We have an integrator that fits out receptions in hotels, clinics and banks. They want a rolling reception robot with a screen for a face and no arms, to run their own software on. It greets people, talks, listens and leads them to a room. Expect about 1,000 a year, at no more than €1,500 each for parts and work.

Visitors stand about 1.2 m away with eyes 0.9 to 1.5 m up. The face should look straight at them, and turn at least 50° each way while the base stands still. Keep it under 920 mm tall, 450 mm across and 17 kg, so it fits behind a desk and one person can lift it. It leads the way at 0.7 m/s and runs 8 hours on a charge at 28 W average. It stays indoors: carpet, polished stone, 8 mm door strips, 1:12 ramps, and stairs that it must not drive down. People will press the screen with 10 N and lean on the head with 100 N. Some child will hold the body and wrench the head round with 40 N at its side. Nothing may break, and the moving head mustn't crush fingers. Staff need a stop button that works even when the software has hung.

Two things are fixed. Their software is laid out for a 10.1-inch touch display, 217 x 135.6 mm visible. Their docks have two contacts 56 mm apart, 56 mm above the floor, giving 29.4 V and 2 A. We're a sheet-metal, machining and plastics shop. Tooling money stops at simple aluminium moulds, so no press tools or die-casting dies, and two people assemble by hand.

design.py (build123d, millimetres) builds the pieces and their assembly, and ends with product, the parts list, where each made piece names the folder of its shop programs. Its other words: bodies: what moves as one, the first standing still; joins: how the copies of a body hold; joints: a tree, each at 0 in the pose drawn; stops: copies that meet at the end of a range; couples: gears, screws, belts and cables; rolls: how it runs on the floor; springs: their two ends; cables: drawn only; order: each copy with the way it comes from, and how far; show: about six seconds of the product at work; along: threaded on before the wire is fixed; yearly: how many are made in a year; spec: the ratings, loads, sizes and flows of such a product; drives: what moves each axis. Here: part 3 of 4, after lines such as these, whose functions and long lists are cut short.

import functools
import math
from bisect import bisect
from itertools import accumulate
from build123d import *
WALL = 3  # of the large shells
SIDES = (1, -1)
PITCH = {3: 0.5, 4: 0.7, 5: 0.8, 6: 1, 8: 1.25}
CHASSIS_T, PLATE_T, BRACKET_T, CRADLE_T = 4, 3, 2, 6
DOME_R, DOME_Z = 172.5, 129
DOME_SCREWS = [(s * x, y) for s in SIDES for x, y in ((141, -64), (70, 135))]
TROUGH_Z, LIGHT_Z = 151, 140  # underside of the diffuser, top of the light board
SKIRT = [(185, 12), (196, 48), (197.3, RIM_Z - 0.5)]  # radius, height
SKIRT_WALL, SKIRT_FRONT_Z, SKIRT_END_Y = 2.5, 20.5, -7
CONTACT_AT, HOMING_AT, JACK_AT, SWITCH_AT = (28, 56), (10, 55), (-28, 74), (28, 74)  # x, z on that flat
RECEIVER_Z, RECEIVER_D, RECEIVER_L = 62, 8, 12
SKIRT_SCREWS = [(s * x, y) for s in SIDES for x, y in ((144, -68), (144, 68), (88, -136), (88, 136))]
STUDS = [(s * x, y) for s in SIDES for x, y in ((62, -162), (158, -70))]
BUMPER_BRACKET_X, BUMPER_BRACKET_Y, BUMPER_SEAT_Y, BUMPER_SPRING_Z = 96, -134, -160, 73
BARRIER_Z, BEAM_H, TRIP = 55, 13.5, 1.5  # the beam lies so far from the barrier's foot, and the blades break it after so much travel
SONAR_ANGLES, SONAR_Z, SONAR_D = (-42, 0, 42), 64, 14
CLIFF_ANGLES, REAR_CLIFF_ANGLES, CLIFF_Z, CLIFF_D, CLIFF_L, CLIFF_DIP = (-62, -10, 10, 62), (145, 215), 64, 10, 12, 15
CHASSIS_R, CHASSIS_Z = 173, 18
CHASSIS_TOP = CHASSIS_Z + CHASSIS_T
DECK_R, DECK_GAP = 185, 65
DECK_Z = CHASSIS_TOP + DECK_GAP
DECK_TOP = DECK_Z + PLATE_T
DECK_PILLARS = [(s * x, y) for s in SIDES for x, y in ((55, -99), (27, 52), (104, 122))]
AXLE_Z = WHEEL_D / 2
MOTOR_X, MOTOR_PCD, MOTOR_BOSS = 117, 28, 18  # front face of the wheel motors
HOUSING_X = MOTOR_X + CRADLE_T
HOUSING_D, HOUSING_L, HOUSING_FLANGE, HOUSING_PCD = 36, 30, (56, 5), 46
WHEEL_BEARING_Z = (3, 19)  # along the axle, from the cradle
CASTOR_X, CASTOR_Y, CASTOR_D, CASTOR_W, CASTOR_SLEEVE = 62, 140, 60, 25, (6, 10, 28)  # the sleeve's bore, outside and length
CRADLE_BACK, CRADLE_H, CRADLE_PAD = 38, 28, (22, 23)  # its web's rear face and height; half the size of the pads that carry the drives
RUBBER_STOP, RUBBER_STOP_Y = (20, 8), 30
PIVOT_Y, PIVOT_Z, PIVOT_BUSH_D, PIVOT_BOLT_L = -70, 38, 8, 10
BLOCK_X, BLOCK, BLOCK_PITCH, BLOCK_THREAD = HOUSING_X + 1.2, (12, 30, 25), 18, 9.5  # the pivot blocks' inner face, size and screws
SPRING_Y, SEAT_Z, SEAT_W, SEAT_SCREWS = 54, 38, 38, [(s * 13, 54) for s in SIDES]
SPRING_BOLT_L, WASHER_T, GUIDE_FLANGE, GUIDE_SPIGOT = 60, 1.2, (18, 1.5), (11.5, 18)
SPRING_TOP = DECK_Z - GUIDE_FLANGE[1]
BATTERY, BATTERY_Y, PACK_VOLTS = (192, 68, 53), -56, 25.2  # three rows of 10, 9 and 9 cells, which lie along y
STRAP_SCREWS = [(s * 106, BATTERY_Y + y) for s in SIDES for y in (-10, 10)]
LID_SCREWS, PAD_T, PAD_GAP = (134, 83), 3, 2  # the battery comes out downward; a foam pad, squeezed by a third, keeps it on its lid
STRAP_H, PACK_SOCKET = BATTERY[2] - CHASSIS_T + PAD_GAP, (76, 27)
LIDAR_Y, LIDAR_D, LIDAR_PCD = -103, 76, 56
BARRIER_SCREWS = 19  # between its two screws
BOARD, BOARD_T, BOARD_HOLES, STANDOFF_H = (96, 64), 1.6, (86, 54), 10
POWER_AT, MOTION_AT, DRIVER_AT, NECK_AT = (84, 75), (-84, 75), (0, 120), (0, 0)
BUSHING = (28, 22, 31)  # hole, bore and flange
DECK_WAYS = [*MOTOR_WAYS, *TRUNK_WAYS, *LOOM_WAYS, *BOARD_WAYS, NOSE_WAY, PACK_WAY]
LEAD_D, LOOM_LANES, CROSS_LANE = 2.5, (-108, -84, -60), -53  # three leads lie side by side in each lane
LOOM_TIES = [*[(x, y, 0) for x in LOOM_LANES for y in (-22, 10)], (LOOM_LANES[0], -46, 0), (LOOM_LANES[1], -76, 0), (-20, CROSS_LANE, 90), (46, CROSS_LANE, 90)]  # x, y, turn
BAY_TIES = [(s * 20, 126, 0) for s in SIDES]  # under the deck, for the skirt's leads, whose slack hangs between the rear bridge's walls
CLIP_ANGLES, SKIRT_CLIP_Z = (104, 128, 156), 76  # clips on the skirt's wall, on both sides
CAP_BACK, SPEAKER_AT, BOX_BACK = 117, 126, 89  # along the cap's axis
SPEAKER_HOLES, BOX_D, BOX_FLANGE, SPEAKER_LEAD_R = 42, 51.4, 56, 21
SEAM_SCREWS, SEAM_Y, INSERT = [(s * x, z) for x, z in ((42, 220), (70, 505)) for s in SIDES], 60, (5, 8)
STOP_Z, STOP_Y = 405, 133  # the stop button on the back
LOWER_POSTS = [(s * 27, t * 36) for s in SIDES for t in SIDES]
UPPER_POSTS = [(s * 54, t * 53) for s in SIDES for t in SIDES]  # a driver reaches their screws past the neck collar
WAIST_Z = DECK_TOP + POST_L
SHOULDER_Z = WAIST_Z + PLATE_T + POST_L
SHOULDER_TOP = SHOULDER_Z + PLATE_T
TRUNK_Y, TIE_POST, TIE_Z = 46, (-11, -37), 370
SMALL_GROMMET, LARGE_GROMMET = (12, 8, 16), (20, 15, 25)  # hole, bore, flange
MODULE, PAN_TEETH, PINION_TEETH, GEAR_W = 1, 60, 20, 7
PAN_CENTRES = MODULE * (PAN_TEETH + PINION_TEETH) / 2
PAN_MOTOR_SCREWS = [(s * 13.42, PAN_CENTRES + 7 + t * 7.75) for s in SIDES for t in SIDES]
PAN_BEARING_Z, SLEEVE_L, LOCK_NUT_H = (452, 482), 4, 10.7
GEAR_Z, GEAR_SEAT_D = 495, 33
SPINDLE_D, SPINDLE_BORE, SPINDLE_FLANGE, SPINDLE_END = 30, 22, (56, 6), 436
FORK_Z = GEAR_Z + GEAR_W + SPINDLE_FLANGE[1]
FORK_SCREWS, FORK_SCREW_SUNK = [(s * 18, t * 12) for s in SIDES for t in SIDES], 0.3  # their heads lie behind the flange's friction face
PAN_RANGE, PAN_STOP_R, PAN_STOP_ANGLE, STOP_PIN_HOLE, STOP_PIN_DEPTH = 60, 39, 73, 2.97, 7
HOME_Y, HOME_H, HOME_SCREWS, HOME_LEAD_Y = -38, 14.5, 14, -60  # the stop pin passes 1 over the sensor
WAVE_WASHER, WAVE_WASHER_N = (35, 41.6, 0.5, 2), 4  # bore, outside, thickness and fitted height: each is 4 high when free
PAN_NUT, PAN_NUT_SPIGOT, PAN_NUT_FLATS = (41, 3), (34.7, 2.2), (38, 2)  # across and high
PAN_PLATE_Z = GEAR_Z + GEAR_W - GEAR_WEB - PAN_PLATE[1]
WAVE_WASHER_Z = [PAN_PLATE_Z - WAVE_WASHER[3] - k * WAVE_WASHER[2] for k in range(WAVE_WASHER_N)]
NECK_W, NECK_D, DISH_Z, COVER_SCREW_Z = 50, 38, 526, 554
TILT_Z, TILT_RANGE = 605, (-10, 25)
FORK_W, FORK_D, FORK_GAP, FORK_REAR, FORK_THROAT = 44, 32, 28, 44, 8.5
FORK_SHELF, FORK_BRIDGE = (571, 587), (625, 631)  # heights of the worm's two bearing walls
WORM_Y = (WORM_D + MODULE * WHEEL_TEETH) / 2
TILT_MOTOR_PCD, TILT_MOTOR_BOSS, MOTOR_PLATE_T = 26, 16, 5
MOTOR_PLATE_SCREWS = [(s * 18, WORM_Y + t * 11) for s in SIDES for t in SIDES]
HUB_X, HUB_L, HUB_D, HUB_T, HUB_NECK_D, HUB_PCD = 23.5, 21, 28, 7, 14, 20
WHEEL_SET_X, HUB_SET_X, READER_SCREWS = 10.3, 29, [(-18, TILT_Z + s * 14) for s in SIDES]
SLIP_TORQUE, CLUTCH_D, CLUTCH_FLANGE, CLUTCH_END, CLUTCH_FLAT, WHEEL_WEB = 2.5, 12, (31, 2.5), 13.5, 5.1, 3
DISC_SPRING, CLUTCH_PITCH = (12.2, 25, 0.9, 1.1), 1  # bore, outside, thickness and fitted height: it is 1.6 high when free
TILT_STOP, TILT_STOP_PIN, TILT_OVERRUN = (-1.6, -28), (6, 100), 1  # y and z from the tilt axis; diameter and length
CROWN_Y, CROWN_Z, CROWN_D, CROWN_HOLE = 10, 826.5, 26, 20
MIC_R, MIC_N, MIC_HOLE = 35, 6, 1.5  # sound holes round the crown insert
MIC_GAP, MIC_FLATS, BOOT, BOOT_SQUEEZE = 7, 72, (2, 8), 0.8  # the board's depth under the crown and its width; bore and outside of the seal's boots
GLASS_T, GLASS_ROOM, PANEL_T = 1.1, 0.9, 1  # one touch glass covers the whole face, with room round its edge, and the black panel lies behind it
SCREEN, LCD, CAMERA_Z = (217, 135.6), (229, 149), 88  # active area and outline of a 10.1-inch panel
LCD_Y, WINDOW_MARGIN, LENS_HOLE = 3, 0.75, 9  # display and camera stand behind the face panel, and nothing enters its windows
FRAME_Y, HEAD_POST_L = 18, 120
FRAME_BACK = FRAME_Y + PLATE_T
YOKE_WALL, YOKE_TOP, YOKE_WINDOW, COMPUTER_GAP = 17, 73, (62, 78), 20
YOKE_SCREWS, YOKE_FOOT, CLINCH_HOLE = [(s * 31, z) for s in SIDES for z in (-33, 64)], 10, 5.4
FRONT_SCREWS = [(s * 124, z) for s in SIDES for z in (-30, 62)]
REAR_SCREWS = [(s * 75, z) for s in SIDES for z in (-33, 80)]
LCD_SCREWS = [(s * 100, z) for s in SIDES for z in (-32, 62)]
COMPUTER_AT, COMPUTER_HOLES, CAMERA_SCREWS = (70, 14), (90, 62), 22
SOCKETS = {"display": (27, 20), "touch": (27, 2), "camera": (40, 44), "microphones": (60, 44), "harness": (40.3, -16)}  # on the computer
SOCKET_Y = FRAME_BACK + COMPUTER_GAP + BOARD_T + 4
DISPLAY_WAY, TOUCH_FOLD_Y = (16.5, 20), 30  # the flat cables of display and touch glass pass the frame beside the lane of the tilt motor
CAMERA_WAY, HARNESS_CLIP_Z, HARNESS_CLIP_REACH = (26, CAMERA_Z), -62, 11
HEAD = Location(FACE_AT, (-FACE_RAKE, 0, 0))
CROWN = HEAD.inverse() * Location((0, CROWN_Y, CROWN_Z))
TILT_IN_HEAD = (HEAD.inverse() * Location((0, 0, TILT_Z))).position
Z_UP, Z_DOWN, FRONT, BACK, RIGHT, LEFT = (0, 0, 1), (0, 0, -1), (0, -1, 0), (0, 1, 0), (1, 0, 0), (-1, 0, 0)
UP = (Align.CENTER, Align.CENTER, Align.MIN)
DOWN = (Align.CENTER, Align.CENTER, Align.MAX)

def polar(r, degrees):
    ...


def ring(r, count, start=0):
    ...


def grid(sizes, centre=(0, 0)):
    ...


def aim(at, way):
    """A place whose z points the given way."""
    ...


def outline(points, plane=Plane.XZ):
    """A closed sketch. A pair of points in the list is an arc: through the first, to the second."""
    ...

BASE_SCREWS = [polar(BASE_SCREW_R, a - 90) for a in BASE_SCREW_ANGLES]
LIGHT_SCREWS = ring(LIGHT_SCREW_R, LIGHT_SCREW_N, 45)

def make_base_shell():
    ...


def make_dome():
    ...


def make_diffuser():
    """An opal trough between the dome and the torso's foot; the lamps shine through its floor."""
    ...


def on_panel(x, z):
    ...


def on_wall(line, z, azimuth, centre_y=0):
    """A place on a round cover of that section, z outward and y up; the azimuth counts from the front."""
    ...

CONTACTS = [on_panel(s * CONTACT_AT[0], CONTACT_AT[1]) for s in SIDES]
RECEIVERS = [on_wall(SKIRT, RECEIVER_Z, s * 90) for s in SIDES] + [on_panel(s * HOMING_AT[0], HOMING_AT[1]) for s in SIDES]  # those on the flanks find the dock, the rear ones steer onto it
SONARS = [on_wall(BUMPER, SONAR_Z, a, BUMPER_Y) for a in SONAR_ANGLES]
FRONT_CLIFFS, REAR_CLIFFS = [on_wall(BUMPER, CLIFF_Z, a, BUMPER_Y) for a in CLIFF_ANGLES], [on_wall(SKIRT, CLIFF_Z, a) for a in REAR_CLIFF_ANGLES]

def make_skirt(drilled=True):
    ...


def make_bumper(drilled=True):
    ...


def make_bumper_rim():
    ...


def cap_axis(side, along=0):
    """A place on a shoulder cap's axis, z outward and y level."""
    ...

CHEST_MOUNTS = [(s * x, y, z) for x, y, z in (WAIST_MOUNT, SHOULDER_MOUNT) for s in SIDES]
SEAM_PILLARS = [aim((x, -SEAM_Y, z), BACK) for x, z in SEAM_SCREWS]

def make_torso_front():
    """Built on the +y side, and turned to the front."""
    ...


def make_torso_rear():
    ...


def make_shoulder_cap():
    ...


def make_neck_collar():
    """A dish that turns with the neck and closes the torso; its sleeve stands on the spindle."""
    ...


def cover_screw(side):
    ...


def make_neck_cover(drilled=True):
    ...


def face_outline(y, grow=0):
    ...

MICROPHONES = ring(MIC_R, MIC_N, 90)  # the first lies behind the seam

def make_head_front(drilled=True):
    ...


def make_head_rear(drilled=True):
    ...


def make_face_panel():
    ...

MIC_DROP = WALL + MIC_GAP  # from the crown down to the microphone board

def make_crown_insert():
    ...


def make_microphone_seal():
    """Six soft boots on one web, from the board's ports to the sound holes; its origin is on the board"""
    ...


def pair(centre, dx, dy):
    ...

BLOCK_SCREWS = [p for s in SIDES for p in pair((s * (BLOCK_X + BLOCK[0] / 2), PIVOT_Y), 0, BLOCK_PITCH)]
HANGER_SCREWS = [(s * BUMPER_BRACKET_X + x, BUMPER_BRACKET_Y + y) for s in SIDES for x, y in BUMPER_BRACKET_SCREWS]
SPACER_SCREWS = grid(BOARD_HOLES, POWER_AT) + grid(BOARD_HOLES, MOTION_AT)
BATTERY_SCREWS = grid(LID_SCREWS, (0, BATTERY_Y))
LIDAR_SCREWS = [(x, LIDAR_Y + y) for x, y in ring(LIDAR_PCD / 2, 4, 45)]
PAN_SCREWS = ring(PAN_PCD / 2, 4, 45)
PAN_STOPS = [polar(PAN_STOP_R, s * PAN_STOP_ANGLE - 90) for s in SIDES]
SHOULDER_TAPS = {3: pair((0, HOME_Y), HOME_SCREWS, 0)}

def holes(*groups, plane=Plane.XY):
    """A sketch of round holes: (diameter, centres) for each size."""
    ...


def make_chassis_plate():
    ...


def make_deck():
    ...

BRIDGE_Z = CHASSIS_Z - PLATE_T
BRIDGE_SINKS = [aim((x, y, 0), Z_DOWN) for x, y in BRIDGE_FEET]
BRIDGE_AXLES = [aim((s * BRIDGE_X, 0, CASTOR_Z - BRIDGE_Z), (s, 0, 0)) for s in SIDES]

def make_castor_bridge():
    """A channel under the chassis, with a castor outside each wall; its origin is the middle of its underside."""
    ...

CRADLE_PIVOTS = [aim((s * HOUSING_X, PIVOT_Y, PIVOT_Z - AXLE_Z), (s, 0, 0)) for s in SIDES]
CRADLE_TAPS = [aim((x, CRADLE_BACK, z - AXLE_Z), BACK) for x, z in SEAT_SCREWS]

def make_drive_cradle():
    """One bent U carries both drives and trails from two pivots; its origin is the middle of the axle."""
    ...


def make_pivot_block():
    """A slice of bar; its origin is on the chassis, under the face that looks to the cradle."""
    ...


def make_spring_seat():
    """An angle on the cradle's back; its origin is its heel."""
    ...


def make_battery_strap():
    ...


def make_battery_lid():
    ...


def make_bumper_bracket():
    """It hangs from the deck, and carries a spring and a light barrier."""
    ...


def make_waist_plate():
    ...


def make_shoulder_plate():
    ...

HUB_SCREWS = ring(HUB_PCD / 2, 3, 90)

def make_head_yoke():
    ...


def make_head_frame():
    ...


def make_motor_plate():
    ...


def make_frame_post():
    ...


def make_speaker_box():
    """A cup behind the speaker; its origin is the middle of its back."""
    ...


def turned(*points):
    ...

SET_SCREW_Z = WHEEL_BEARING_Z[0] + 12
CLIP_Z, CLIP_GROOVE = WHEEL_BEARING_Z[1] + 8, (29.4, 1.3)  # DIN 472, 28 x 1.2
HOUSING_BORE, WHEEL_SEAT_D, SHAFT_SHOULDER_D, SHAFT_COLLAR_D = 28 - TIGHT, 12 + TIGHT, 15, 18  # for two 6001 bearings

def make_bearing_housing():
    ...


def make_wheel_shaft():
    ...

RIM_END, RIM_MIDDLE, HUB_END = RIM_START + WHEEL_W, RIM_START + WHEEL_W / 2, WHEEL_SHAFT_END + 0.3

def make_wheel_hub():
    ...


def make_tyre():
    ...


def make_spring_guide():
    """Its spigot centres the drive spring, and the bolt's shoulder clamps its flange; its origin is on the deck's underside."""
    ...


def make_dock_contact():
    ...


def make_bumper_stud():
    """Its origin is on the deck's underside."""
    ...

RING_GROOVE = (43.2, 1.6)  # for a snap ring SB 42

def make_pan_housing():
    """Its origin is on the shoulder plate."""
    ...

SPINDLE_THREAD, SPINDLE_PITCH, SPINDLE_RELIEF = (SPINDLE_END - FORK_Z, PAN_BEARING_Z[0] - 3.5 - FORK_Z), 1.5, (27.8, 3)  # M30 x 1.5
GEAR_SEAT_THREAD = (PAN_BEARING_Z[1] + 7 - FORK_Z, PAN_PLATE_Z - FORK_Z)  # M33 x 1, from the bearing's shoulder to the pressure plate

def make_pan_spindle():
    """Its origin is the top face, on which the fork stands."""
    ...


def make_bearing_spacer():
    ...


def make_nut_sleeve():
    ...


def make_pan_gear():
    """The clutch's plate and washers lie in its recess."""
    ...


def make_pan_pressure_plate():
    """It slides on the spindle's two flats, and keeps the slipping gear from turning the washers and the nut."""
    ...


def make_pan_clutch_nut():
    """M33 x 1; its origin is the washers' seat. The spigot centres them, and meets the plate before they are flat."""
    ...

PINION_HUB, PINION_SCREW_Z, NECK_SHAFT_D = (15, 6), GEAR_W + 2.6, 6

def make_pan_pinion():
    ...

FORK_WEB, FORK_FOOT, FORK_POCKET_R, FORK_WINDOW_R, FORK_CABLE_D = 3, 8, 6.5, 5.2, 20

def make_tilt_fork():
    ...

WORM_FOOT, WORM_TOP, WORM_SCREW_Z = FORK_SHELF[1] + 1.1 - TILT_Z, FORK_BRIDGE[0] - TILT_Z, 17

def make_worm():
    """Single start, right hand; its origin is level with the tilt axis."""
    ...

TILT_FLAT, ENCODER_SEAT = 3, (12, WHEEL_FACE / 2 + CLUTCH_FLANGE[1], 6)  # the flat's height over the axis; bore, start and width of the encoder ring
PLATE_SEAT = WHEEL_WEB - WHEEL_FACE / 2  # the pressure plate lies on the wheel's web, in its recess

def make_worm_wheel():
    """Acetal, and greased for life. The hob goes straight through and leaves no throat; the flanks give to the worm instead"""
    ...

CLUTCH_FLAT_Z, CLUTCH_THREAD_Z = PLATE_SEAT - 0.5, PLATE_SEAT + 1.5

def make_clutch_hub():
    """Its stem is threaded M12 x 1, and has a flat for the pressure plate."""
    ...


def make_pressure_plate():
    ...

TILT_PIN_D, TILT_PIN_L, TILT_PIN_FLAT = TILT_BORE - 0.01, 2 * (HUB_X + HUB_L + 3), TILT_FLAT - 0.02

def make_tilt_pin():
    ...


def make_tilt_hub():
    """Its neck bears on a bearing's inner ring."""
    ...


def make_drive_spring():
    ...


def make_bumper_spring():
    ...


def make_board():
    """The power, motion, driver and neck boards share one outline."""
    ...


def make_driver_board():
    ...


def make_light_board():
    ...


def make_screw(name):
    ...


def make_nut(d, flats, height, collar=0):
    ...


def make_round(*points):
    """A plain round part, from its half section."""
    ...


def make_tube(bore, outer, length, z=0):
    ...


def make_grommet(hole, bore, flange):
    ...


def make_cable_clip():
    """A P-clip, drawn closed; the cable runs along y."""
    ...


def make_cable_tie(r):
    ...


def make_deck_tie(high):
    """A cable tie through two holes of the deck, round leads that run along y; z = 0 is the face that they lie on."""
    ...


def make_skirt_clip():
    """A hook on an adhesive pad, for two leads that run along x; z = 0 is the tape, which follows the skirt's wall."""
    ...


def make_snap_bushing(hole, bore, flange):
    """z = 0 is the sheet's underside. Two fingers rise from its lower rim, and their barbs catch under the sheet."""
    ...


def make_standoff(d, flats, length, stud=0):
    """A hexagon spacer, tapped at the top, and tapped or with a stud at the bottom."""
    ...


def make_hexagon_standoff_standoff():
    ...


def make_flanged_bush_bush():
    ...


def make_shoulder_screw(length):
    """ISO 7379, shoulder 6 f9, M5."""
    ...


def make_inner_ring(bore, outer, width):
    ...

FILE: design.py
def make_outer_ring(bore, outer, width, flange=None):
    race, r = bore / 2 + 0.16 * (outer - bore) + 0.3, outer / 2
    top = [(r, width - flange[1]), (flange[0] / 2, width - flange[1]), (flange[0] / 2, width)] if flange else [(r, width, 0.3)]
    return make_round((race, 0), (r, 0, 0.3), *top, (race, width))


def make_circlip(groove, thick, wide, lug=0):
    with BuildPart() as clip:
        with BuildSketch():
            Circle(groove / 2)
            Circle(groove / 2 - wide, mode=Mode.SUBTRACT)
            if lug:
                with Locations(*[polar(groove / 2 - lug / 2 - 0.1, s * 22 - 90) for s in SIDES]):
                    Circle(lug / 2 - 0.1)
                    Circle(1, mode=Mode.SUBTRACT)
            Rectangle(5.4, groove, align=(Align.CENTER, Align.MAX), mode=Mode.SUBTRACT)
        extrude(amount=thick)
    return clip.part

def make_disc_spring():
    bore, outer, t, high = DISC_SPRING
    return make_round((outer / 2, 0), (outer / 2, t), (bore / 2, high), (bore / 2, high - t))


def make_wave_washer():
    """Three waves; its lower crests stand on z = 0."""
    bore, outer, t, high = WAVE_WASHER
    rims = [Edge.make_spline([(*polar(d / 2, a), (high - t) / 2 * (1 + math.cos(math.radians(3 * a)))) for a in range(0, 360, 10)], periodic=True) for d in (bore, outer)]
    with BuildPart() as washer:
        extrude(Face.make_surface_from_curves(*rims), amount=t, dir=Z_UP)
    return washer.part


def make_dowel(d, length):
    return make_round((0, 0), (d / 2, 0, d / 10), (d / 2, length, d / 10), (0, length))


def make_lock_nut():
    """GUK 30, M30 x 1.5, with its nylon ring below."""
    with BuildPart() as nut:
        revolve(turned((15, 0), (20.4, 0, 1), (20.4, 3.7), (22.5, 3.7, 0.5), (22.5, LOCK_NUT_H, 2), (15, LOCK_NUT_H)), Axis.Z)
        with PolarLocations(22.5, 4):
            Box(4, 5, 3 * LOCK_NUT_H, mode=Mode.SUBTRACT)
    return nut.part


def make_gear_motor(d, gear, can, encoder, boss, shaft, screws, depth, off=0, plug=False):
    """Gearbox, motor and encoder cap behind the face z = 0; the shaft's axis is z, and the body lies off it toward +y."""
    r, end = d / 2, -gear - can
    rear = [(0.45 * d, end), (0.45 * d, end - encoder, 1), (0, end - encoder)] if encoder else [(4.5, end), (4.5, end - 2), (0, end - 2)]
    with BuildPart() as motor:
        with Locations((0, off)):
            add(make_round((0, 0), (r, 0, 0.4), (r, -gear, 0.4), (r - 0.6, -gear), (r - 0.6, end, 1), *rear))
        Cylinder(boss[0] / 2, boss[1], align=UP)
        with Locations((0, 0, boss[1])):
            Hole(shaft / 2 + 0.1, boss[1] + 7)
        with Locations(*screws):
            Hole(1.5, depth)
        if plug:
            with Locations((0.45 * d, 0, end - encoder + 4.5)):
                Box(8, 18, 5)
        elif not encoder:
            with Locations(*[(0, s * 9, end - 2) for s in SIDES]):
                Box(2.5, 0.5, 6)  # terminals
    return motor.part


def make_motor_shaft(d, flat, length, cut):
    with BuildPart() as shaft:
        revolve(turned((0, -7), (d / 2, -7), (d / 2, length, 0.4), (0, length)), Axis.Z)
        with Locations((flat, 0, length - cut)):
            Box(d, d, cut, align=UP, mode=Mode.SUBTRACT)
    return shaft.part


def make_castor_wheel():
    """Two rows of six barrel rollers on one hub. Each roller turns on its own pin, so that the wheel also rolls sideways; they are drawn as one with the hub"""
    r, waist, half, row = CASTOR_D / 2, 5.8, 9, CASTOR_W / 4
    end = waist - r + math.sqrt(r * r - half * half)
    with BuildPart() as roller:
        revolve(outline([(0, -half), (end, -half), ((waist, 0), (end, half)), (0, half)]), Axis.Z)
    with BuildPart() as wheel:
        Cylinder(r - 2 * waist - 0.5, CASTOR_W)
        for s in SIDES:
            with Locations((0, 0, s * row)):
                with PolarLocations(r - waist - 2, 6, 45 + 15 * s):
                    Box(14, 4, 7)  # the spokes that hold the pins
                with PolarLocations(r - waist, 6, 15 + 15 * s):
                    Cylinder(1.2, 28, rotation=(90, 0, 0))
                    add(roller.part, rotation=(90, 0, 0))
        Hole(CASTOR_SLEEVE[1] / 2 + 0.05)
    return wheel.part


def make_battery():
    with BuildPart() as pack:
        Box(*BATTERY, align=UP)
        fillet(pack.edges(), 3)
        with Locations((*PACK_SOCKET, BATTERY[2] - 1)):
            Box(12, 7, 7, align=UP)
    return pack.part


def make_battery_pad():
    with BuildPart() as pad:
        Box(120, 25, PAD_T, align=DOWN)
    return pad.part


def make_lidar_base():
    with BuildPart() as base:
        revolve(turned((0, 0), (LIDAR_D / 2, 0, 1), (LIDAR_D / 2, 20, 0.5), (8, 20), (8, 30), (0, 30)), Axis.Z)
        extrude(holes((3, ring(LIDAR_PCD / 2, 4, 45))), amount=6, mode=Mode.SUBTRACT)
    return base.part


def make_lidar_rotor():
    with BuildPart() as rotor:
        revolve(turned((8.05, 20.5), (LIDAR_D / 2 - 1, 20.5), (LIDAR_D / 2 - 1, 41, 2), (0, 41), (0, 30.05), (8.05, 30.05)), Axis.Z)
        with Locations(*[aim((s * 13, -LIDAR_D / 2, 30), (0, -1, 0)) for s in SIDES]):
            Hole(6, 9)  # windows of laser and receiver
    return rotor.part


def sensor(size, screws, body):
    """A small sensor: a foot with two screw holes along x, and its body on top."""
    with BuildPart() as part:
        with BuildSketch():
            RectangleRounded(*size, 2)
            with GridLocations(screws, 0, 2, 1):
                Circle(1.6, mode=Mode.SUBTRACT)
        extrude(amount=3)
        Box(*body, align=UP)
    return part.part


def make_round_sensor(hole, length, flange, height):
    """A barrel with a flange at its window; z = 0 is the cover's outside."""
    r = hole / 2 - 0.05
    return make_round((0, -length), (r, -length, 1), (r, 0), (flange / 2, 0), (flange / 2, height, height / 2), (r - 1.5, height), (r - 1.5, height - 0.5), (0, height - 0.5))


def make_cliff_sensor():
    """Its window is set askew in the barrel, and looks toward -y, which is down when it is fitted."""
    with BuildPart() as cliff:
        add(make_round_sensor(CLIFF_D, CLIFF_L, CLIFF_D + 2, 1))
        with Locations(Location((0, 0.3, -0.5), (CLIFF_DIP, 0, 0))):
            Cylinder(3, 4, align=UP, mode=Mode.SUBTRACT)
    return cliff.part


def make_light_barrier():
    with BuildPart() as part:
        add(sensor((BARRIER_SCREWS + 6, 6.4), BARRIER_SCREWS, (12.6, 6, 16)))
        with Locations((0, 0, 5)):
            Box(5, 8, 12, align=UP, mode=Mode.SUBTRACT)
    return part.part


def make_home_sensor():
    return sensor((HOME_SCREWS + 6, 8), HOME_SCREWS, (7, 7, HOME_H))


def make_speaker():
    """52 mm; z = 0 is the back of its flange."""
    with BuildPart() as speaker:
        with BuildSketch():
            RectangleRounded(50, 50, 4)
            Circle(26)
            with Locations(*grid((SPEAKER_HOLES, SPEAKER_HOLES))):
                Circle(1.7, mode=Mode.SUBTRACT)
        extrude(amount=0.8)
        revolve(turned((0, -32), (19, -32), (19, -29), (20, -29), (20, -21), (19, -21), (19, -18), (22, -18), (23.4, 0), (25.5, 0), (25.5, 2), (0, 2)), Axis.Z)
        revolve(outline([(0, -11), (8, -14), (21, 2), (0, 2)]), Axis.Z, mode=Mode.SUBTRACT)  # the cone
    return speaker.part


def make_display():
    """In the head's frame."""
    with BuildPart() as display:
        with Locations((0, LCD_Y + 3, 0)):
            Box(LCD[0], 6, LCD[1])
        with Locations((0, 10, 20)):
            Box(110, 6, 50)  # its controller
        extrude(holes((7, LCD_SCREWS), plane=Plane.XZ.offset(-FRAME_Y)), amount=11)
        extrude(holes((3, LCD_SCREWS), plane=Plane.XZ.offset(-FRAME_Y)), amount=6, mode=Mode.SUBTRACT)
    return display.part


def make_touch_glass():
    with BuildPart() as glass:
        extrude(face_outline(0, -GLASS_ROOM), amount=GLASS_T, dir=BACK)
    return glass.part


def make_camera():
    """Its lens looks along z, from the head frame."""
    with BuildPart() as camera:
        with Locations((0, 0, 3.5)):
            Box(30, 14, 7)
        revolve(turned((0, 0), (5, 0), (5, FRAME_Y - LCD_Y - 2), (2.9, FRAME_Y - LCD_Y - 2), (2.9, FRAME_Y - LCD_Y), (0, FRAME_Y - LCD_Y)), Axis.Z)
        extrude(holes((3, pair((0, 0), CAMERA_SCREWS, 0))), amount=5.5, mode=Mode.SUBTRACT)
    return camera.part


def make_computer():
    with BuildPart() as computer:
        with BuildSketch():
            RectangleRounded(COMPUTER_HOLES[0] + 10, COMPUTER_HOLES[1] + 10, 3)
        extrude(amount=BOARD_T)
        extrude(holes((3.2, grid(COMPUTER_HOLES))), amount=BOARD_T, mode=Mode.SUBTRACT)
        Box(40, 40, 5, align=UP)  # heat sink
        with GridLocations(4.8, 0, 9, 1):
            Box(1.4, 40, 14, align=UP)
        with Locations(*[(x - COMPUTER_AT[0], COMPUTER_AT[1] - z) for x, z in SOCKETS.values()]):
            Box(14, 10, 8, align=UP)  # sockets
    return computer.part


def make_microphone_board():
    """z = 0 is its top; a spacer ring bears under the crown, and the microphones listen through ports."""
    with BuildPart() as board:
        with BuildSketch():
            Circle(MIC_R + 5)
            Rectangle(MIC_FLATS, 3 * MIC_R, mode=Mode.INTERSECT)
        extrude(amount=-BOARD_T)
        add(make_tube(CROWN_HOLE + 1, CROWN_HOLE + 6, MIC_GAP))
        with Locations(*[(x, y, -BOARD_T) for x, y in MICROPHONES]):
            Box(3, 4, 1, align=DOWN)
        extrude(holes((3.2, [(0, 0)]), (1, MICROPHONES)), amount=-BOARD_T, mode=Mode.SUBTRACT)
    return board.part


def make_encoder_reader():
    """Its origin is the tilt axis; the foot lies on the fork's front."""
    x = READER_SCREWS[0][0]
    with BuildPart() as reader:
        with Locations((x + 3, -FORK_D / 2 - 1.5, 0)):
            Box(14, 3, 36)
        with Locations((x + 7.25, -FORK_D / 2 + 2, 0)):
            Box(5.5, 6.8, 14)
        extrude(holes((3.2, [(x, z - TILT_Z) for x, z in READER_SCREWS]), plane=Plane.XZ), amount=FORK_D, mode=Mode.SUBTRACT)
    return reader.part


# ---------------------------------------------------------------- Where the copies stand

FLIP = Location((0, 0, 0), (180, 0, 0))
RADIAL = Location((0, 0, 0), (0, 90, 0))


def lift(z):
    return Location((0, 0, z))


def turn(degrees):
    return Location((0, 0, 0), (0, 0, degrees))


def standing(points, z, way=Z_UP):
    return [aim((x, y, z), way) for x, y in points]


def in_head(points, y, way):
    return [HEAD * aim((x, y, z), way) for x, z in points]


def each(frames, *places):
    return [frame * place for frame in frames for place in places]


def on_shaft(z, r):
    """A set screw's place, r out along x."""
    return Location((r, 0, z)) * RADIAL


HANDS = [turn(0), turn(180)]  # the side at +x, then the one at -x
AXLES = each(HANDS, Plane((HOUSING_X, 0, AXLE_Z), Z_UP, RIGHT).location)
MOTORS = each(AXLES, lift(-CRADLE_T))
BRIDGES = each(HANDS, Location((0, -CASTOR_Y, BRIDGE_Z)))  # front, rear
CASTORS = each(BRIDGES, *[Plane(place.position, Z_DOWN, Plane(place).z_dir).location for place in BRIDGE_AXLES])  # z along the axle, outward
PIVOTS = each([lift(AXLE_Z)], *CRADLE_PIVOTS)
BUMPER_BRACKETS = [Location((s * BUMPER_BRACKET_X, BUMPER_BRACKET_Y, DECK_Z)) for s in SIDES]
SPRING_PILOTS = each(BUMPER_BRACKETS, aim((0, 0, BUMPER_SPRING_Z - DECK_Z), FRONT))
BARRIERS = each(BUMPER_BRACKETS, Plane((0, 0, BARRIER_Z - DECK_Z), Z_UP, FRONT).location)
CLIFFS = FRONT_CLIFFS + REAR_CLIFFS
CAPS = [cap_axis(s) for s in SIDES]
LIDAR = Location((0, LIDAR_Y, DECK_TOP))
PINION = Location((0, PAN_CENTRES, GEAR_Z), (0, 0, 90 + 180 / PINION_TEETH))
WORM = Location((0, WORM_Y, TILT_Z), (0, 0, 90))
TILT_MOTOR = WORM * lift(FORK_BRIDGE[1] + MOTOR_PLATE_T - TILT_Z) * FLIP
TILT = [HEAD * Plane(TILT_IN_HEAD, (0, s, 0), (s, 0, 0)).location for s in SIDES]  # z along the pin, outward
STOP = aim((0, STOP_Y, STOP_Z), BACK)
BOARDS = {name: Location((*at, z + STANDOFF_H)) for name, at, z in (("power", POWER_AT, CHASSIS_TOP), ("motion", MOTION_AT, CHASSIS_TOP), ("driver", DRIVER_AT, DECK_TOP), ("neck", NECK_AT, WAIST_Z + PLATE_T))}
COMPUTER = HEAD * Plane((COMPUTER_AT[0], FRAME_BACK + COMPUTER_GAP, COMPUTER_AT[1]), RIGHT, BACK).location
BOARD_SEATS = each(BOARDS.values(), *map(Location, grid(BOARD_HOLES))) + each([COMPUTER], *map(Location, grid(COMPUTER_HOLES)))
HARNESS_CLIP = HEAD * Plane((HUB_X + HUB_L, SOCKET_Y, HARNESS_CLIP_Z), BACK, LEFT).location
CLIP_SCREW = HARNESS_CLIP * Location((HARNESS_CLIP_REACH, 0))
SKIRT_CLIPS = [on_wall(SKIRT, SKIRT_CLIP_Z, s * a) * lift(-SKIRT_WALL - 0.06) * Rotation(Y=180) for s in SIDES for a in CLIP_ANGLES]
BUNDLE_TIES = [Location((x, y, DECK_Z)) * FLIP for x, y, _ in BAY_TIES]
TIE = Location((TIE_POST[0], TIE_POST[1] + 3.2, TIE_Z))
MOTOR_TIE = Location((0, WORM_Y + 1.3, 681), (0, 0, 180))

SCREWS = {
    "Block screw": ("ISO7380 M4x12", standing(BLOCK_SCREWS, CHASSIS_Z, Z_DOWN)),
    "Seat screw": ("ISO7380 M4x10", each([lift(AXLE_Z)], *each(CRADLE_TAPS, lift(PLATE_T)))),
    "Stud screw": ("ISO7380 M5x12", standing(STUDS, DECK_TOP)),
    "Pilot screw": ("ISO4762 M4x6", SPRING_PILOTS),
    "Wheel motor screw": ("ISO10642 M3x10", each(AXLES, *map(Location, ring(MOTOR_PCD / 2, 4, 45)))),
    "Housing screw": ("ISO4762 M4x10", each(AXLES, *standing(ring(HOUSING_PCD / 2, 4, 45), HOUSING_FLANGE[1]))),
    "Wheel set screw": ("ISO4026 M4x6", each(AXLES, on_shaft(SET_SCREW_Z, SHAFT_COLLAR_D / 2))),
    "Wheel screw": ("ISO7380 M5x10", each(AXLES, lift(HUB_END + WASHER_T))),
    "Bracket screw": ("ISO7380 M4x6", standing(STRAP_SCREWS, CHASSIS_TOP + BRACKET_T)),
    "Bridge screw": ("ISO10642 M4x8", each(BRIDGES, *BRIDGE_SINKS)),
    "Castor screw": ("ISO4762 M6x40", each(CASTORS, lift(CASTOR_SLEEVE[2]))),
    "Hanger screw": ("ISO7380 M4x8", standing(HANGER_SCREWS, DECK_TOP)),
    "Lid screw": ("ISO10642 M4x8", standing(BATTERY_SCREWS, CHASSIS_Z - PLATE_T, Z_DOWN)),
    "Spacer screw": ("ISO7380 M3x8", standing(SPACER_SCREWS, CHASSIS_Z, Z_DOWN)),
    "Sensor screw": ("ISO7380 M3x6", each(BARRIERS, *standing(pair((0, 0), BARRIER_SCREWS, 0), 3)) + standing(SHOULDER_TAPS[3], SHOULDER_TOP + 3)),
    "Board screw": ("ISO7380 M3x6", each(BOARD_SEATS, lift(BOARD_T))),
    "Pillar screw": ("ISO7380 M4x10", standing(DECK_PILLARS, CHASSIS_Z, Z_DOWN) + standing(DECK_PILLARS, DECK_TOP) + standing(PAN_STOPS, SHOULDER_Z, Z_DOWN) + standing([TIE_POST], WAIST_Z, Z_DOWN)),
    "Lidar screw": ("ISO7380 M3x8", standing(LIDAR_SCREWS, DECK_Z, Z_DOWN)),
    "Post screw": ("ISO7380 M5x12", standing(LOWER_POSTS, DECK_Z, Z_DOWN) + standing(UPPER_POSTS, WAIST_Z, Z_DOWN) + standing(LOWER_POSTS, WAIST_Z + PLATE_T) + standing(UPPER_POSTS, SHOULDER_TOP)),
    "Light screw": ("TAPPING 2.9x22", standing(LIGHT_SCREWS, LIGHT_Z - BOARD_T, Z_DOWN)),
    "Dome screw": ("TAPPING 2.9x9.5", standing(DOME_SCREWS, DOME_Z - WALL, Z_DOWN)),
    "Base screw": ("TAPPING 4.2x13", standing(BASE_SCREWS, DECK_Z, Z_DOWN)),
    "Skirt screw": ("ISO7380 M4x8", standing(SKIRT_SCREWS, CHASSIS_Z - SKIRT_WALL, Z_DOWN)),
    "Speaker screw": ("TAPPING 2.9x9.5", each(CAPS, *standing(grid((SPEAKER_HOLES, SPEAKER_HOLES)), SPEAKER_AT - 2.5, Z_DOWN))),
    "Chest screw": ("TAPPING 4.2x13", [aim((x, y + PLATE_T, z), BACK) for x, y, z in CHEST_MOUNTS]),
    "Back screw": ("ISO7380 M4x8", each(SEAM_PILLARS, lift(2 * SEAM_Y + WALL))),
    "Pan housing screw": ("ISO4762 M4x8", standing(PAN_SCREWS, SHOULDER_Z, Z_DOWN)),
    "Pan motor screw": ("ISO7380 M3x6", standing(PAN_MOTOR_SCREWS, SHOULDER_TOP)),
    "Neck set screw": ("ISO4026 M3x4", [PINION * on_shaft(PINION_SCREW_Z, 6.5), WORM * on_shaft(WORM_SCREW_Z, 6.5)]),
    "Tilt set screw": ("ISO4026 M3x4", [side * aim((0, TILT_PIN_FLAT + 4, x), BACK) for side, x in ((TILT[0], WHEEL_SET_X), (TILT[0], HUB_SET_X), (TILT[1], HUB_SET_X))]),
    "Fork screw": ("ISO10642 M4x16", standing(FORK_SCREWS, GEAR_Z + GEAR_W + FORK_SCREW_SUNK, Z_DOWN)),
    "Neck screw": ("ISO7380 M3x8", [lift(DISH_Z) * cover_screw(s) for s in SIDES] + [aim((x, -FORK_D / 2 - 3, z), FRONT) for x, z in READER_SCREWS]),
    "Tilt motor screw": ("ISO10642 M3x8", each([TILT_MOTOR], *standing(ring(TILT_MOTOR_PCD / 2, 4, 45), MOTOR_PLATE_T))),
    "Motor plate screw": ("ISO4762 M3x10", standing(MOTOR_PLATE_SCREWS, FORK_BRIDGE[1] + MOTOR_PLATE_T)),
    "Hub screw": ("ISO7380 M3x8", each(TILT, *standing(HUB_SCREWS, HUB_X + HUB_L + PLATE_T))),
    "Display screw": ("ISO7380 M3x8", in_head(LCD_SCREWS + pair((0, CAMERA_Z), CAMERA_SCREWS, 0), FRAME_BACK, BACK)),
    "Yoke screw": ("ISO7380 M4x10", in_head(YOKE_SCREWS, FRAME_Y, FRONT)),
    "Face screw": ("TAPPING 3.5x13", in_head(FRONT_SCREWS, FRAME_BACK, BACK)),
    "Head screw": ("ISO7380 M4x10", in_head(REAR_SCREWS, FRAME_Y, FRONT) + in_head(REAR_SCREWS, FRAME_BACK + HEAD_POST_L + WALL, BACK)),
    "Clip screw": ("ISO7380 M4x10", [CLIP_SCREW * lift(-PLATE_T) * FLIP]),
    "Crown screw": ("TAPPING 2.9x9.5", [HEAD * CROWN * lift(-MIC_DROP - BOARD_T) * FLIP]),
}

BEARINGS = {  # name as sold, sizes, flange, grams, places
    "Wheel bearing": ("BEARING 6001", (12, 28, 8), None, 22, each(AXLES, *map(lift, WHEEL_BEARING_Z))),
    "Pan bearing": ("sealed ball bearing 6806, 30 x 42 x 7", (30, 42, 7), None, 26, [lift(z) for z in PAN_BEARING_Z]),
    "Tilt bearing": ("flanged ball bearing F608ZZ, 8 x 22 x 7", (8, 22, 7), (25, 1.5), 13, each(TILT, lift(FORK_W / 2 - 5.5))),
    "Lower worm bearing": ("flanged ball bearing F688ZZ, 8 x 16 x 5", (8, 16, 5), (18, 1.1), 4, [WORM * lift(WORM_FOOT - 5)]),
    "Upper worm bearing": ("BEARING 6901", (12, 24, 6), None, 10, [WORM * lift(WORM_TOP)]),
}


def copies(piece, places):
    return [place * piece for place in places]


def screws(name):
    return copies(make_screw(SCREWS[name][0]), SCREWS[name][1])


def inner_rings(name):
    return copies(make_inner_ring(*BEARINGS[name][1]), BEARINGS[name][4])


def outer_rings(name):
    return copies(make_outer_ring(*BEARINGS[name][1], BEARINGS[name][2]), BEARINGS[name][4])


if __name__ == "__main__":
    board = make_board()
    assembly = Compound(children=[
        lift(CHASSIS_Z) * make_chassis_plate(),  # Chassis plate-1
        lift(AXLE_Z) * make_drive_cradle(),  # Drive cradle-1
        *copies(make_flanged_bush_bush(), PIVOTS),  # Pivot bush
        *copies(make_pivot_block(), [Location((s * BLOCK_X, PIVOT_Y, CHASSIS_TOP)) * hand for s, hand in zip(SIDES, HANDS)]),  # Pivot block
        *copies(make_shoulder_screw(PIVOT_BOLT_L), each(PIVOTS, lift(BLOCK_X - HOUSING_X - PIVOT_BOLT_L) * FLIP)),  # Pivot bolt
        *copies(make_gear_motor(36, 39.5, 50, 14, (MOTOR_BOSS - 0.02, 2.5), 8, ring(MOTOR_PCD / 2, 4, 45), 7, plug=True), MOTORS),  # Wheel motor
        *copies(make_motor_shaft(8, 7, 25, 15), MOTORS),  # Wheel motor shaft
        *copies(make_bearing_housing(), AXLES),  # Bearing housing
        *outer_rings("Wheel bearing"),  # Wheel bearing outer ring
        *inner_rings("Wheel bearing"),  # Wheel bearing inner ring
        *copies(make_circlip(CLIP_GROOVE[0], 1.2, 2.9, 4.8), each(AXLES, lift(CLIP_Z))),  # Circlip
        *copies(make_wheel_shaft(), AXLES),  # Wheel shaft
        *copies(make_wheel_hub(), AXLES),  # Wheel hub
        *copies(make_tyre(), AXLES),  # Tyre
        *copies(make_tube(5.3, 15, WASHER_T), each(AXLES, lift(HUB_END))),  # Large washer
        Location((0, SPRING_Y, DECK_Z)) * make_spring_guide(),  # Spring guide-1
        Location((0, CRADLE_BACK, SEAT_Z)) * make_spring_seat(),  # Spring seat-1
        aim((0, SPRING_Y, SPRING_TOP - SPRING_BOLT_L), Z_DOWN) * make_shoulder_screw(SPRING_BOLT_L),  # Spring bolt-1
        Location((0, SPRING_Y, DECK_TOP)) * make_nut(5, 8, 4.7),  # Spring nut-1
        Location((0, SPRING_Y, SEAT_Z + PLATE_T)) * make_drive_spring(),  # Drive spring-1
        Location((0, RUBBER_STOP_Y, DECK_Z)) * make_round((0, 0), (RUBBER_STOP[0] / 2, 0), (RUBBER_STOP[0] / 2 - 1, -RUBBER_STOP[1]), (0, -RUBBER_STOP[1])),  # Rubber stop-1
        *copies(make_castor_bridge(), BRIDGES),  # Castor bridge
        *copies(make_tube(*CASTOR_SLEEVE), CASTORS),  # Castor stem
        *copies(make_castor_wheel(), each(CASTORS, lift(CASTOR_SLEEVE[2] / 2))),  # Castor wheel
        *copies(make_nut(6, 10, 5.2, 1.8), each(CASTORS, lift(-PLATE_T) * FLIP)),  # Castor nut
        Location((0, BATTERY_Y, CHASSIS_Z)) * make_battery(),  # Battery-1
        Location((0, BATTERY_Y, CHASSIS_Z - PLATE_T)) * make_battery_lid(),  # Battery lid-1
        Location((0, BATTERY_Y, CHASSIS_TOP + STRAP_H)) * make_battery_pad(),  # Battery pad-1
        Location((0, BATTERY_Y, CHASSIS_TOP)) * make_battery_strap(),  # Battery strap-1
        *copies(make_cliff_sensor(), CLIFFS),  # Cliff sensor
        *copies(make_light_barrier(), BARRIERS),  # Light barrier
        make_bumper(),  # Bumper-1
        make_bumper_rim(),  # Bumper rim-1
        *copies(make_round_sensor(SONAR_D, 16, 17, 1.5), SONARS),  # Ultrasonic sensor
        *copies(make_bumper_stud(), standing(STUDS, DECK_Z)),  # Bumper stud
        *copies(make_bumper_spring(), SPRING_PILOTS),  # Bumper spring
        *copies(make_bumper_bracket(), BUMPER_BRACKETS),  # Bumper bracket
        *copies(make_hexagon_standoff_standoff(), each(BOARD_SEATS[:8], lift(-STANDOFF_H))),  # Board spacer
        *copies(make_standoff(3, 5.5, STANDOFF_H, 6), each(BOARD_SEATS[8:16], lift(-STANDOFF_H))),  # Board standoff
        *copies(make_standoff(3, 5.5, COMPUTER_GAP, 6), each(BOARD_SEATS[16:], lift(-COMPUTER_GAP))),  # Computer standoff
        BOARDS["power"] * board,  # Power board-1
        BOARDS["motion"] * board,  # Motion board-1
        BOARDS["driver"] * make_driver_board(),  # Driver board-1
        BOARDS["neck"] * board,  # Neck board-1
        *copies(make_standoff(4, 7, DECK_GAP), standing(DECK_PILLARS, CHASSIS_TOP)),  # Deck pillar
        lift(DECK_Z) * make_deck(),  # Deck-1
        *copies(make_snap_bushing(*BUSHING), standing(DECK_WAYS, DECK_Z)),  # Snap bushing
        *copies(make_deck_tie(LEAD_D), [Location((x, y, DECK_TOP), (0, 0, a)) for x, y, a in LOOM_TIES]),  # Loom tie
        *copies(make_deck_tie(2 * LEAD_D), BUNDLE_TIES),  # Bundle tie
        LIDAR * make_lidar_base(),  # Lidar base-1
        LIDAR * make_lidar_rotor(),  # Lidar rotor-1
        make_base_shell(),  # Base shell-1
        make_dome(),  # Dome-1
        make_diffuser(),  # Diffuser-1
        lift(LIGHT_Z - BOARD_T) * make_light_board(),  # Light board-1

        make_skirt(),  # Skirt-1
        *copies(make_skirt_clip(), SKIRT_CLIPS),  # Skirt clip
        *copies(make_round((0, -RECEIVER_L), (3.95, -RECEIVER_L, 0.5), (3.95, 0), (5, 0), (5, 0.8), (2.5, 2.5), (0, 2.5)), RECEIVERS),  # Dock receiver
        *copies(make_dock_contact(), CONTACTS),  # Dock contact
        *copies(make_nut(4, 7, 3.2), each(CONTACTS, lift(-SKIRT_WALL) * FLIP)),  # Contact nut
        on_panel(*JACK_AT) * make_round((0, -13), (3.25, -13), (3.25, -8), (4, -8), (4, 0), (5, 0), (5, 2), (2.8, 2), (2.8, -7), (1, -7), (1, 0), (0, 0)),  # Charge socket-1
        on_panel(*JACK_AT) * lift(-SKIRT_WALL) * FLIP * make_nut(8, 10, 2),  # Socket nut-1
        on_panel(*SWITCH_AT) * make_round((0, -19), (6, -19), (6, -13), (8, -13), (8, 0), (9, 0), (9, 1.8, 0.8), (6.2, 1.8), (6.2, 1), (0, 1)),  # Power switch-1
        *copies(make_nut(16, 19, 2.5), [on_panel(*SWITCH_AT) * lift(-SKIRT_WALL) * FLIP, STOP * lift(-WALL) * FLIP]),  # Switch nut
        *copies(make_frame_post(), standing(LOWER_POSTS, DECK_TOP) + standing(UPPER_POSTS, WAIST_Z + PLATE_T)),  # Frame post
        lift(WAIST_Z) * make_waist_plate(),  # Waist plate-1
        lift(SHOULDER_Z) * make_shoulder_plate(),  # Shoulder plate-1
        *copies(make_tube(4, *INSERT, -INSERT[1]), SEAM_PILLARS),  # Insert
        *copies(make_standoff(4, 7, 2 * SEAM_Y, INSERT[1]), SEAM_PILLARS),  # Seam pillar
        *copies(make_shoulder_cap(), each(CAPS, lift(CAP_BACK))),  # Shoulder cap
        *copies(make_speaker(), each(CAPS, lift(SPEAKER_AT))),  # Speaker
        *copies(make_speaker_box(), each(CAPS, lift(BOX_BACK))),  # Speaker box
        turn(180) * make_torso_front(),  # Torso front-1
        make_torso_rear(),  # Torso rear-1
        STOP * make_round((0, -34), (6, -34), (6, -28), (7.5, -28), (7.5, -10), (8, -10), (8, 0), (10, 0), (10, 5, 0.5), (5.05, 5), (5.05, -4), (0, -4)),  # Stop button body-1
        STOP * make_round((0, 0), (5, 0), (5, 13), (13, 13), (15, 21), (14, 25), (8, 27), (0, 27)),  # Stop button head-1
        lift(SHOULDER_TOP) * make_pan_housing(),  # Pan housing-1
        *outer_rings("Pan bearing"),  # Pan bearing outer ring
        *inner_rings("Pan bearing"),  # Pan bearing inner ring
        lift(PAN_BEARING_Z[1] + 7) * make_circlip(RING_GROOVE[0], 1.5, 2.3),  # Snap ring-1
        lift(PAN_BEARING_Z[0] + 7) * make_bearing_spacer(),  # Bearing spacer-1
        lift(PAN_BEARING_Z[0] - SLEEVE_L) * make_nut_sleeve(),  # Nut sleeve-1
        lift(PAN_BEARING_Z[0] - SLEEVE_L - LOCK_NUT_H) * make_lock_nut(),  # Lock nut-1
        lift(FORK_Z) * make_pan_spindle(),  # Pan spindle-1
        aim((0, STOP_PIN_DEPTH - SPINDLE_FLANGE[0] / 2, FORK_Z - SPINDLE_FLANGE[1] / 2), FRONT) * make_dowel(3, 20),  # Stop pin-1
        *copies(make_standoff(4, 7, 20), standing(PAN_STOPS, SHOULDER_TOP)),  # Stop post
        Location((0, HOME_Y, SHOULDER_TOP)) * make_home_sensor(),  # Home sensor-1
        *copies(make_grommet(*SMALL_GROMMET), [Location((0, HOME_LEAD_Y, SHOULDER_Z)), *in_head([CAMERA_WAY], FRAME_Y, BACK)]),  # Grommet
        *copies(make_grommet(*LARGE_GROMMET), [Location((0, TRUNK_Y, WAIST_Z)), *in_head([DISPLAY_WAY], FRAME_Y, BACK)]),  # Large grommet
        Location((*TIE_POST, WAIST_Z + PLATE_T)) * make_standoff(4, 7, HEAD_POST_L),  # Harness post-1
        TIE * make_cable_tie(7),  # Cable tie-1
        MOTOR_TIE * make_cable_tie(16.7),  # Motor tie-1
        HARNESS_CLIP * make_cable_clip(),  # Cable clip-1
        CLIP_SCREW * lift(2.6) * make_nut(4, 7, 3.2),  # Clip nut-1
        lift(GEAR_Z) * make_pan_gear(),  # Pan gear-1
        lift(PAN_PLATE_Z) * make_pan_pressure_plate(),  # Pan pressure plate-1
        *copies(make_wave_washer(), map(lift, WAVE_WASHER_Z)),  # Wave washer
        lift(WAVE_WASHER_Z[-1]) * make_pan_clutch_nut(),  # Pan clutch nut-1
        PINION * make_pan_pinion(),  # Pan pinion-1
        Location((0, PAN_CENTRES, SHOULDER_Z)) * make_gear_motor(37, 26.5, 30.8, 13, (12, 6), 6, [(x, y - PAN_CENTRES) for x, y in PAN_MOTOR_SCREWS], 4, off=7),  # Pan motor-1
        PINION * lift(SHOULDER_Z - GEAR_Z) * make_motor_shaft(6, 5.5, 21, 12),  # Pan motor shaft-1
        lift(FORK_Z) * make_neck_collar(),  # Neck collar-1
        lift(DISH_Z) * make_neck_cover(),  # Neck cover-1
        lift(FORK_Z) * make_tilt_fork(),  # Tilt fork-1
        lift(FORK_Z) * make_tube(FORK_CABLE_D - 2, FORK_CABLE_D - 0.1, FORK_FOOT + 1),  # Cable sleeve-1
        *outer_rings("Lower worm bearing"),  # Lower worm bearing outer ring
        *inner_rings("Lower worm bearing"),  # Lower worm bearing inner ring
        *outer_rings("Upper worm bearing"),  # Upper worm bearing outer ring
        *inner_rings("Upper worm bearing"),  # Upper worm bearing inner ring
        WORM * make_worm(),  # Worm-1
        Location((0, WORM_Y, FORK_BRIDGE[1])) * make_motor_plate(),  # Motor plate-1
        TILT_MOTOR * make_gear_motor(32, 27, 38, 0, (TILT_MOTOR_BOSS - 0.02, 2), 6, ring(TILT_MOTOR_PCD / 2, 4, 45), 5),  # Tilt motor-1
        TILT_MOTOR * make_motor_shaft(6, 5.5, 16, 12),  # Tilt motor shaft-1
        *outer_rings("Tilt bearing"),  # Tilt bearing outer ring
        *inner_rings("Tilt bearing"),  # Tilt bearing inner ring
        TILT[0] * make_tilt_pin(),  # Tilt pin-1
        TILT[0] * make_clutch_hub(),  # Clutch hub-1
        TILT[0] * make_worm_wheel(),  # Worm wheel-1
        TILT[0] * lift(PLATE_SEAT) * make_pressure_plate(),  # Pressure plate-1
        TILT[0] * lift(PLATE_SEAT + BRACKET_T) * make_disc_spring(),  # Disc spring-1
        TILT[0] * lift(PLATE_SEAT + BRACKET_T + DISC_SPRING[3]) * make_nut(CLUTCH_D, 18, 6),  # Clutch nut-1
        aim((-TILT_STOP_PIN[1] / 2, TILT_STOP[0], TILT_Z + TILT_STOP[1]), RIGHT) * make_dowel(*TILT_STOP_PIN),  # Tilt stop-1
        TILT[1] * make_tube(ENCODER_SEAT[0], 20, ENCODER_SEAT[2], ENCODER_SEAT[1]),  # Encoder ring-1
        lift(TILT_Z) * make_encoder_reader(),  # Encoder reader-1
        *copies(make_tilt_hub(), each(TILT, lift(HUB_X))),  # Tilt hub
        HEAD * make_head_frame(),  # Head frame-1
        HEAD * make_head_yoke(),  # Head yoke-1
        *copies(make_round((2, -0.9), (2.7, -0.9), (2.7, 0), (3.95, 0), (3.95, 2), (2, 2)), in_head(YOKE_SCREWS, FRAME_BACK + PLATE_T, BACK)),  # Clinch nut
        *copies(make_standoff(4, 7, HEAD_POST_L), in_head(REAR_SCREWS, FRAME_BACK, BACK)),  # Head post
        HEAD * make_display(),  # Display-1
        HEAD * Plane((0, FRAME_Y, CAMERA_Z), RIGHT, FRONT).location * make_camera(),  # Camera-1
        COMPUTER * make_computer(),  # Computer-1
        HEAD * make_head_front(),  # Head front-1
        HEAD * make_head_rear(),  # Head rear-1
        HEAD * make_face_panel(),  # Face panel-1
        HEAD * make_touch_glass(),  # Touch glass-1
        HEAD * CROWN * make_crown_insert(),  # Crown insert-1
        HEAD * CROWN * lift(-MIC_DROP) * make_microphone_board(),  # Microphone board-1
        HEAD * CROWN * lift(-MIC_DROP) * make_microphone_seal(),  # Microphone seal-1
        *screws("Block screw"),  # Block screw
        *screws("Seat screw"),  # Seat screw
        *screws("Stud screw"),  # Stud screw
        *screws("Pilot screw"),  # Pilot screw
        *screws("Wheel motor screw"),  # Wheel motor screw
        *screws("Housing screw"),  # Housing screw
        *screws("Wheel set screw"),  # Wheel set screw
        *screws("Wheel screw"),  # Wheel screw
        *screws("Bracket screw"),  # Bracket screw
        *screws("Bridge screw"),  # Bridge screw
        *screws("Castor screw"),  # Castor screw
        *screws("Hanger screw"),  # Hanger screw
        *screws("Lid screw"),  # Lid screw
        *screws("Spacer screw"),  # Spacer screw
        *screws("Sensor screw"),  # Sensor screw
        *screws("Board screw"),  # Board screw
        *screws("Pillar screw"),  # Pillar screw
        *screws("Lidar screw"),  # Lidar screw
        *screws("Post screw"),  # Post screw
        *screws("Light screw"),  # Light screw
        *screws("Dome screw"),  # Dome screw
        *screws("Base screw"),  # Base screw
        *screws("Skirt screw"),  # Skirt screw
        *screws("Speaker screw"),  # Speaker screw
        *screws("Chest screw"),  # Chest screw
        *screws("Back screw"),  # Back screw
        *screws("Pan housing screw"),  # Pan housing screw
        *screws("Pan motor screw"),  # Pan motor screw
        *screws("Neck set screw"),  # Neck set screw
        *screws("Tilt set screw"),  # Tilt set screw
        *screws("Fork screw"),  # Fork screw
        *screws("Neck screw"),  # Neck screw
        *screws("Tilt motor screw"),  # Tilt motor screw
        *screws("Motor plate screw"),  # Motor plate screw
        *screws("Hub screw"),  # Hub screw
        *screws("Display screw"),  # Display screw
        *screws("Yoke screw"),  # Yoke screw
        *screws("Face screw"),  # Face screw
        *screws("Head screw"),  # Head screw
        *screws("Clip screw"),  # Clip screw
        *screws("Crown screw"),  # Crown screw
    ])


# ---------------------------------------------------------------- The product


def names(piece, *numbers):
    return [f"{piece}-{n}" for n in numbers or range(1, len(SCREWS[piece][1]) + 1)]


def span(piece, first, last):
    return names(piece, *range(first, last + 1))


def rings(bearing, n=1):
    return [f"{bearing} outer ring-{n}", f"{bearing} inner ring-{n}"]


def made(name, material, finish, **more):
    return {name: {"folder": name.lower().replace(" ", "_"), "material": material, "finish": finish, **more}}


def unit(sold_as, material, finish, grams, *threads):
    return {"bought": sold_as, "material": material, "finish": finish, "grams": grams, **({"threads": list(threads)} if threads else {})}


def thread(d, start, end, at=(0, 0), male=False, pitch=None):
    return {"male": male, "d": d, "pitch": pitch or PITCH[d], "from": [*at, start], "to": [*at, end]}


def bolt(length):
    return unit(f"socket shoulder screw ISO 7379, M5, shoulder 6 x {length}", "alloy steel", "blackened steel", round(4 + 0.22 * length), thread(5, -length, -length - 9.5, male=True))


def pillar(length, metal, grams):
    return unit(f"{metal} hexagon pillar, 7 across flats, {length} long, tapped M4 at both ends", metal, metal, grams, thread(4, 0, 10), thread(4, length, length - 10))


WHITE, BLACK, SHEET, STEEL, ALUMINIUM = "white plastic", "black plastic", "aluminium 5052-H32", "mild steel S235", "aluminium 6061-T6"
WHEEL_MOTOR = "brushless planetary gear motor 36 mm, 24 V 30 W, 160 rpm, 1.05 N m, with Hall sensors and encoder"
PAN_MOTOR = "37 mm spur gear motor with encoder, 12 V 8 W, 35 rpm, 0.7 N m"
TILT_MOTOR_NAME = "32 mm DC motor with planetary gearbox, 12 V 8 W, 220 rpm, 0.2 N m"
CASTOR = "omni wheel castor 60 x 25, two rows of rubber rollers, ball bearings on a 6 mm sleeve, 15 kg"
SCANNER = "360 degree lidar 76 x 41, 5 V 2.5 W, with its own motor"
STOP_BUTTON = "mushroom emergency stop switch for a 16 mm hole, twist release, 2 NC, 36 V 3 A"
ENCODER = "absolute magnetic encoder ring and reader 20, bore 12, 5 V"
CABLE_TIE = "cable tie 3.6 x 140, nylon, 180 N"

pieces = {
    **made("Head front", "ABS", WHITE), **made("Head rear", "ABS", WHITE), **made("Face panel", "acrylic", BLACK), **made("Crown insert", "ABS", BLACK),
    **made("Torso front", "ABS", WHITE), **made("Torso rear", "ABS", WHITE), **made("Shoulder cap", "ABS", BLACK), **made("Speaker box", "ABS", BLACK), **made("Microphone seal", "silicone", "black rubber"),
    **made("Neck collar", "ABS", BLACK), **made("Neck cover", "ABS", "#7d868c plastic"),
    **made("Dome", "ABS", WHITE), **made("Base shell", "ABS", WHITE), **made("Diffuser", "PC", "#a89cff plastic"),
    **made("Skirt", "ABS", BLACK), **made("Bumper", "ABS", BLACK), **made("Bumper rim", "rubber NBR", "dark grey rubber"),
    **made("Chassis plate", STEEL, "zinc steel"), **made("Castor bridge", STEEL, "zinc steel"), **made("Spring seat", STEEL, "zinc steel"), **made("Drive cradle", SHEET, "aluminium"),
    **made("Battery strap", STEEL, "zinc steel"), **made("Bumper bracket", STEEL, "zinc steel"),
    **made("Battery lid", SHEET, "aluminium"), **made("Deck", SHEET, "aluminium"), **made("Waist plate", SHEET, "aluminium"), **made("Shoulder plate", SHEET, "aluminium"), **made("Head frame", SHEET, "aluminium"),
    **made("Head yoke", SHEET, "aluminium"),
    **made("Motor plate", ALUMINIUM, "aluminium"), **made("Frame post", ALUMINIUM, "aluminium"), **made("Pivot block", ALUMINIUM, "aluminium"), **made("Bumper stud", ALUMINIUM, "aluminium"),
    **made("Bearing housing", ALUMINIUM, "aluminium"), **made("Wheel shaft", "stainless steel 303", "steel"), **made("Spring guide", "stainless steel 303", "steel"),
    **made("Wheel hub", "PA6-GF30", "grey plastic"), **made("Tyre", "rubber NR", "black rubber"), **made("Dock contact", "brass C360", "nickel"),
    **made("Pan housing", ALUMINIUM, "aluminium"), **made("Pan spindle", ALUMINIUM, "aluminium", threads=[thread(SPINDLE_D, *SPINDLE_THREAD, male=True, pitch=SPINDLE_PITCH), thread(GEAR_SEAT_D, *GEAR_SEAT_THREAD, male=True, pitch=CLUTCH_PITCH)]),
    **made("Bearing spacer", ALUMINIUM, "aluminium"), **made("Nut sleeve", ALUMINIUM, "aluminium"),
    **made("Pan gear", "acetal (POM)", WHITE), **made("Pan pinion", "brass C360", "brass"), **made("Tilt fork", ALUMINIUM, "aluminium"),
    **made("Worm", "steel C45", "steel"), **made("Worm wheel", "acetal (POM)", WHITE), **made("Tilt pin", "alloy steel 42CrMo4", "steel"), **made("Tilt hub", ALUMINIUM, "aluminium"),
    **made("Clutch hub", "stainless steel 303", "steel", threads=[thread(CLUTCH_D, CLUTCH_END, CLUTCH_THREAD_Z, male=True, pitch=CLUTCH_PITCH)]), **made("Pressure plate", STEEL, "zinc steel"),
    **made("Pan pressure plate", STEEL, "zinc steel"), **made("Pan clutch nut", "brass C360", "brass", threads=[thread(GEAR_SEAT_D, -PAN_NUT[1], PAN_NUT_SPIGOT[1], pitch=CLUTCH_PITCH)]),
    **made("Drive spring", "stainless steel 304", "steel"), **made("Bumper spring", "stainless steel 304", "steel"),
    **made("Power board", "FR4", "green plastic"), **made("Motion board", "FR4", "green plastic"), **made("Driver board", "FR4", "green plastic"),
    **made("Neck board", "FR4", "green plastic"), **made("Light board", "FR4", WHITE),
    "Wheel motor": unit(WHEEL_MOTOR, "steel", "grey zinc steel", 400, *[thread(3, 0, -7, p) for p in ring(MOTOR_PCD / 2, 4, 45)]),
    "Wheel motor shaft": unit(WHEEL_MOTOR, "steel C45", "steel", 12),
    "Pan motor": unit(PAN_MOTOR, "steel", "zinc steel", 175, *[thread(3, 0, -4, (x, y - PAN_CENTRES)) for x, y in PAN_MOTOR_SCREWS]),
    "Pan motor shaft": unit(PAN_MOTOR, "steel", "steel", 7),
    "Tilt motor": unit(TILT_MOTOR_NAME, "steel", "grey zinc steel", 190, *[thread(3, 0, -5, p) for p in ring(TILT_MOTOR_PCD / 2, 4, 45)]),
    "Tilt motor shaft": unit(TILT_MOTOR_NAME, "steel C45", "steel", 5),
    "Castor stem": unit(CASTOR, "zinc steel", "zinc steel", 11),
    "Castor wheel": unit(CASTOR, "PA6", BLACK, 62),
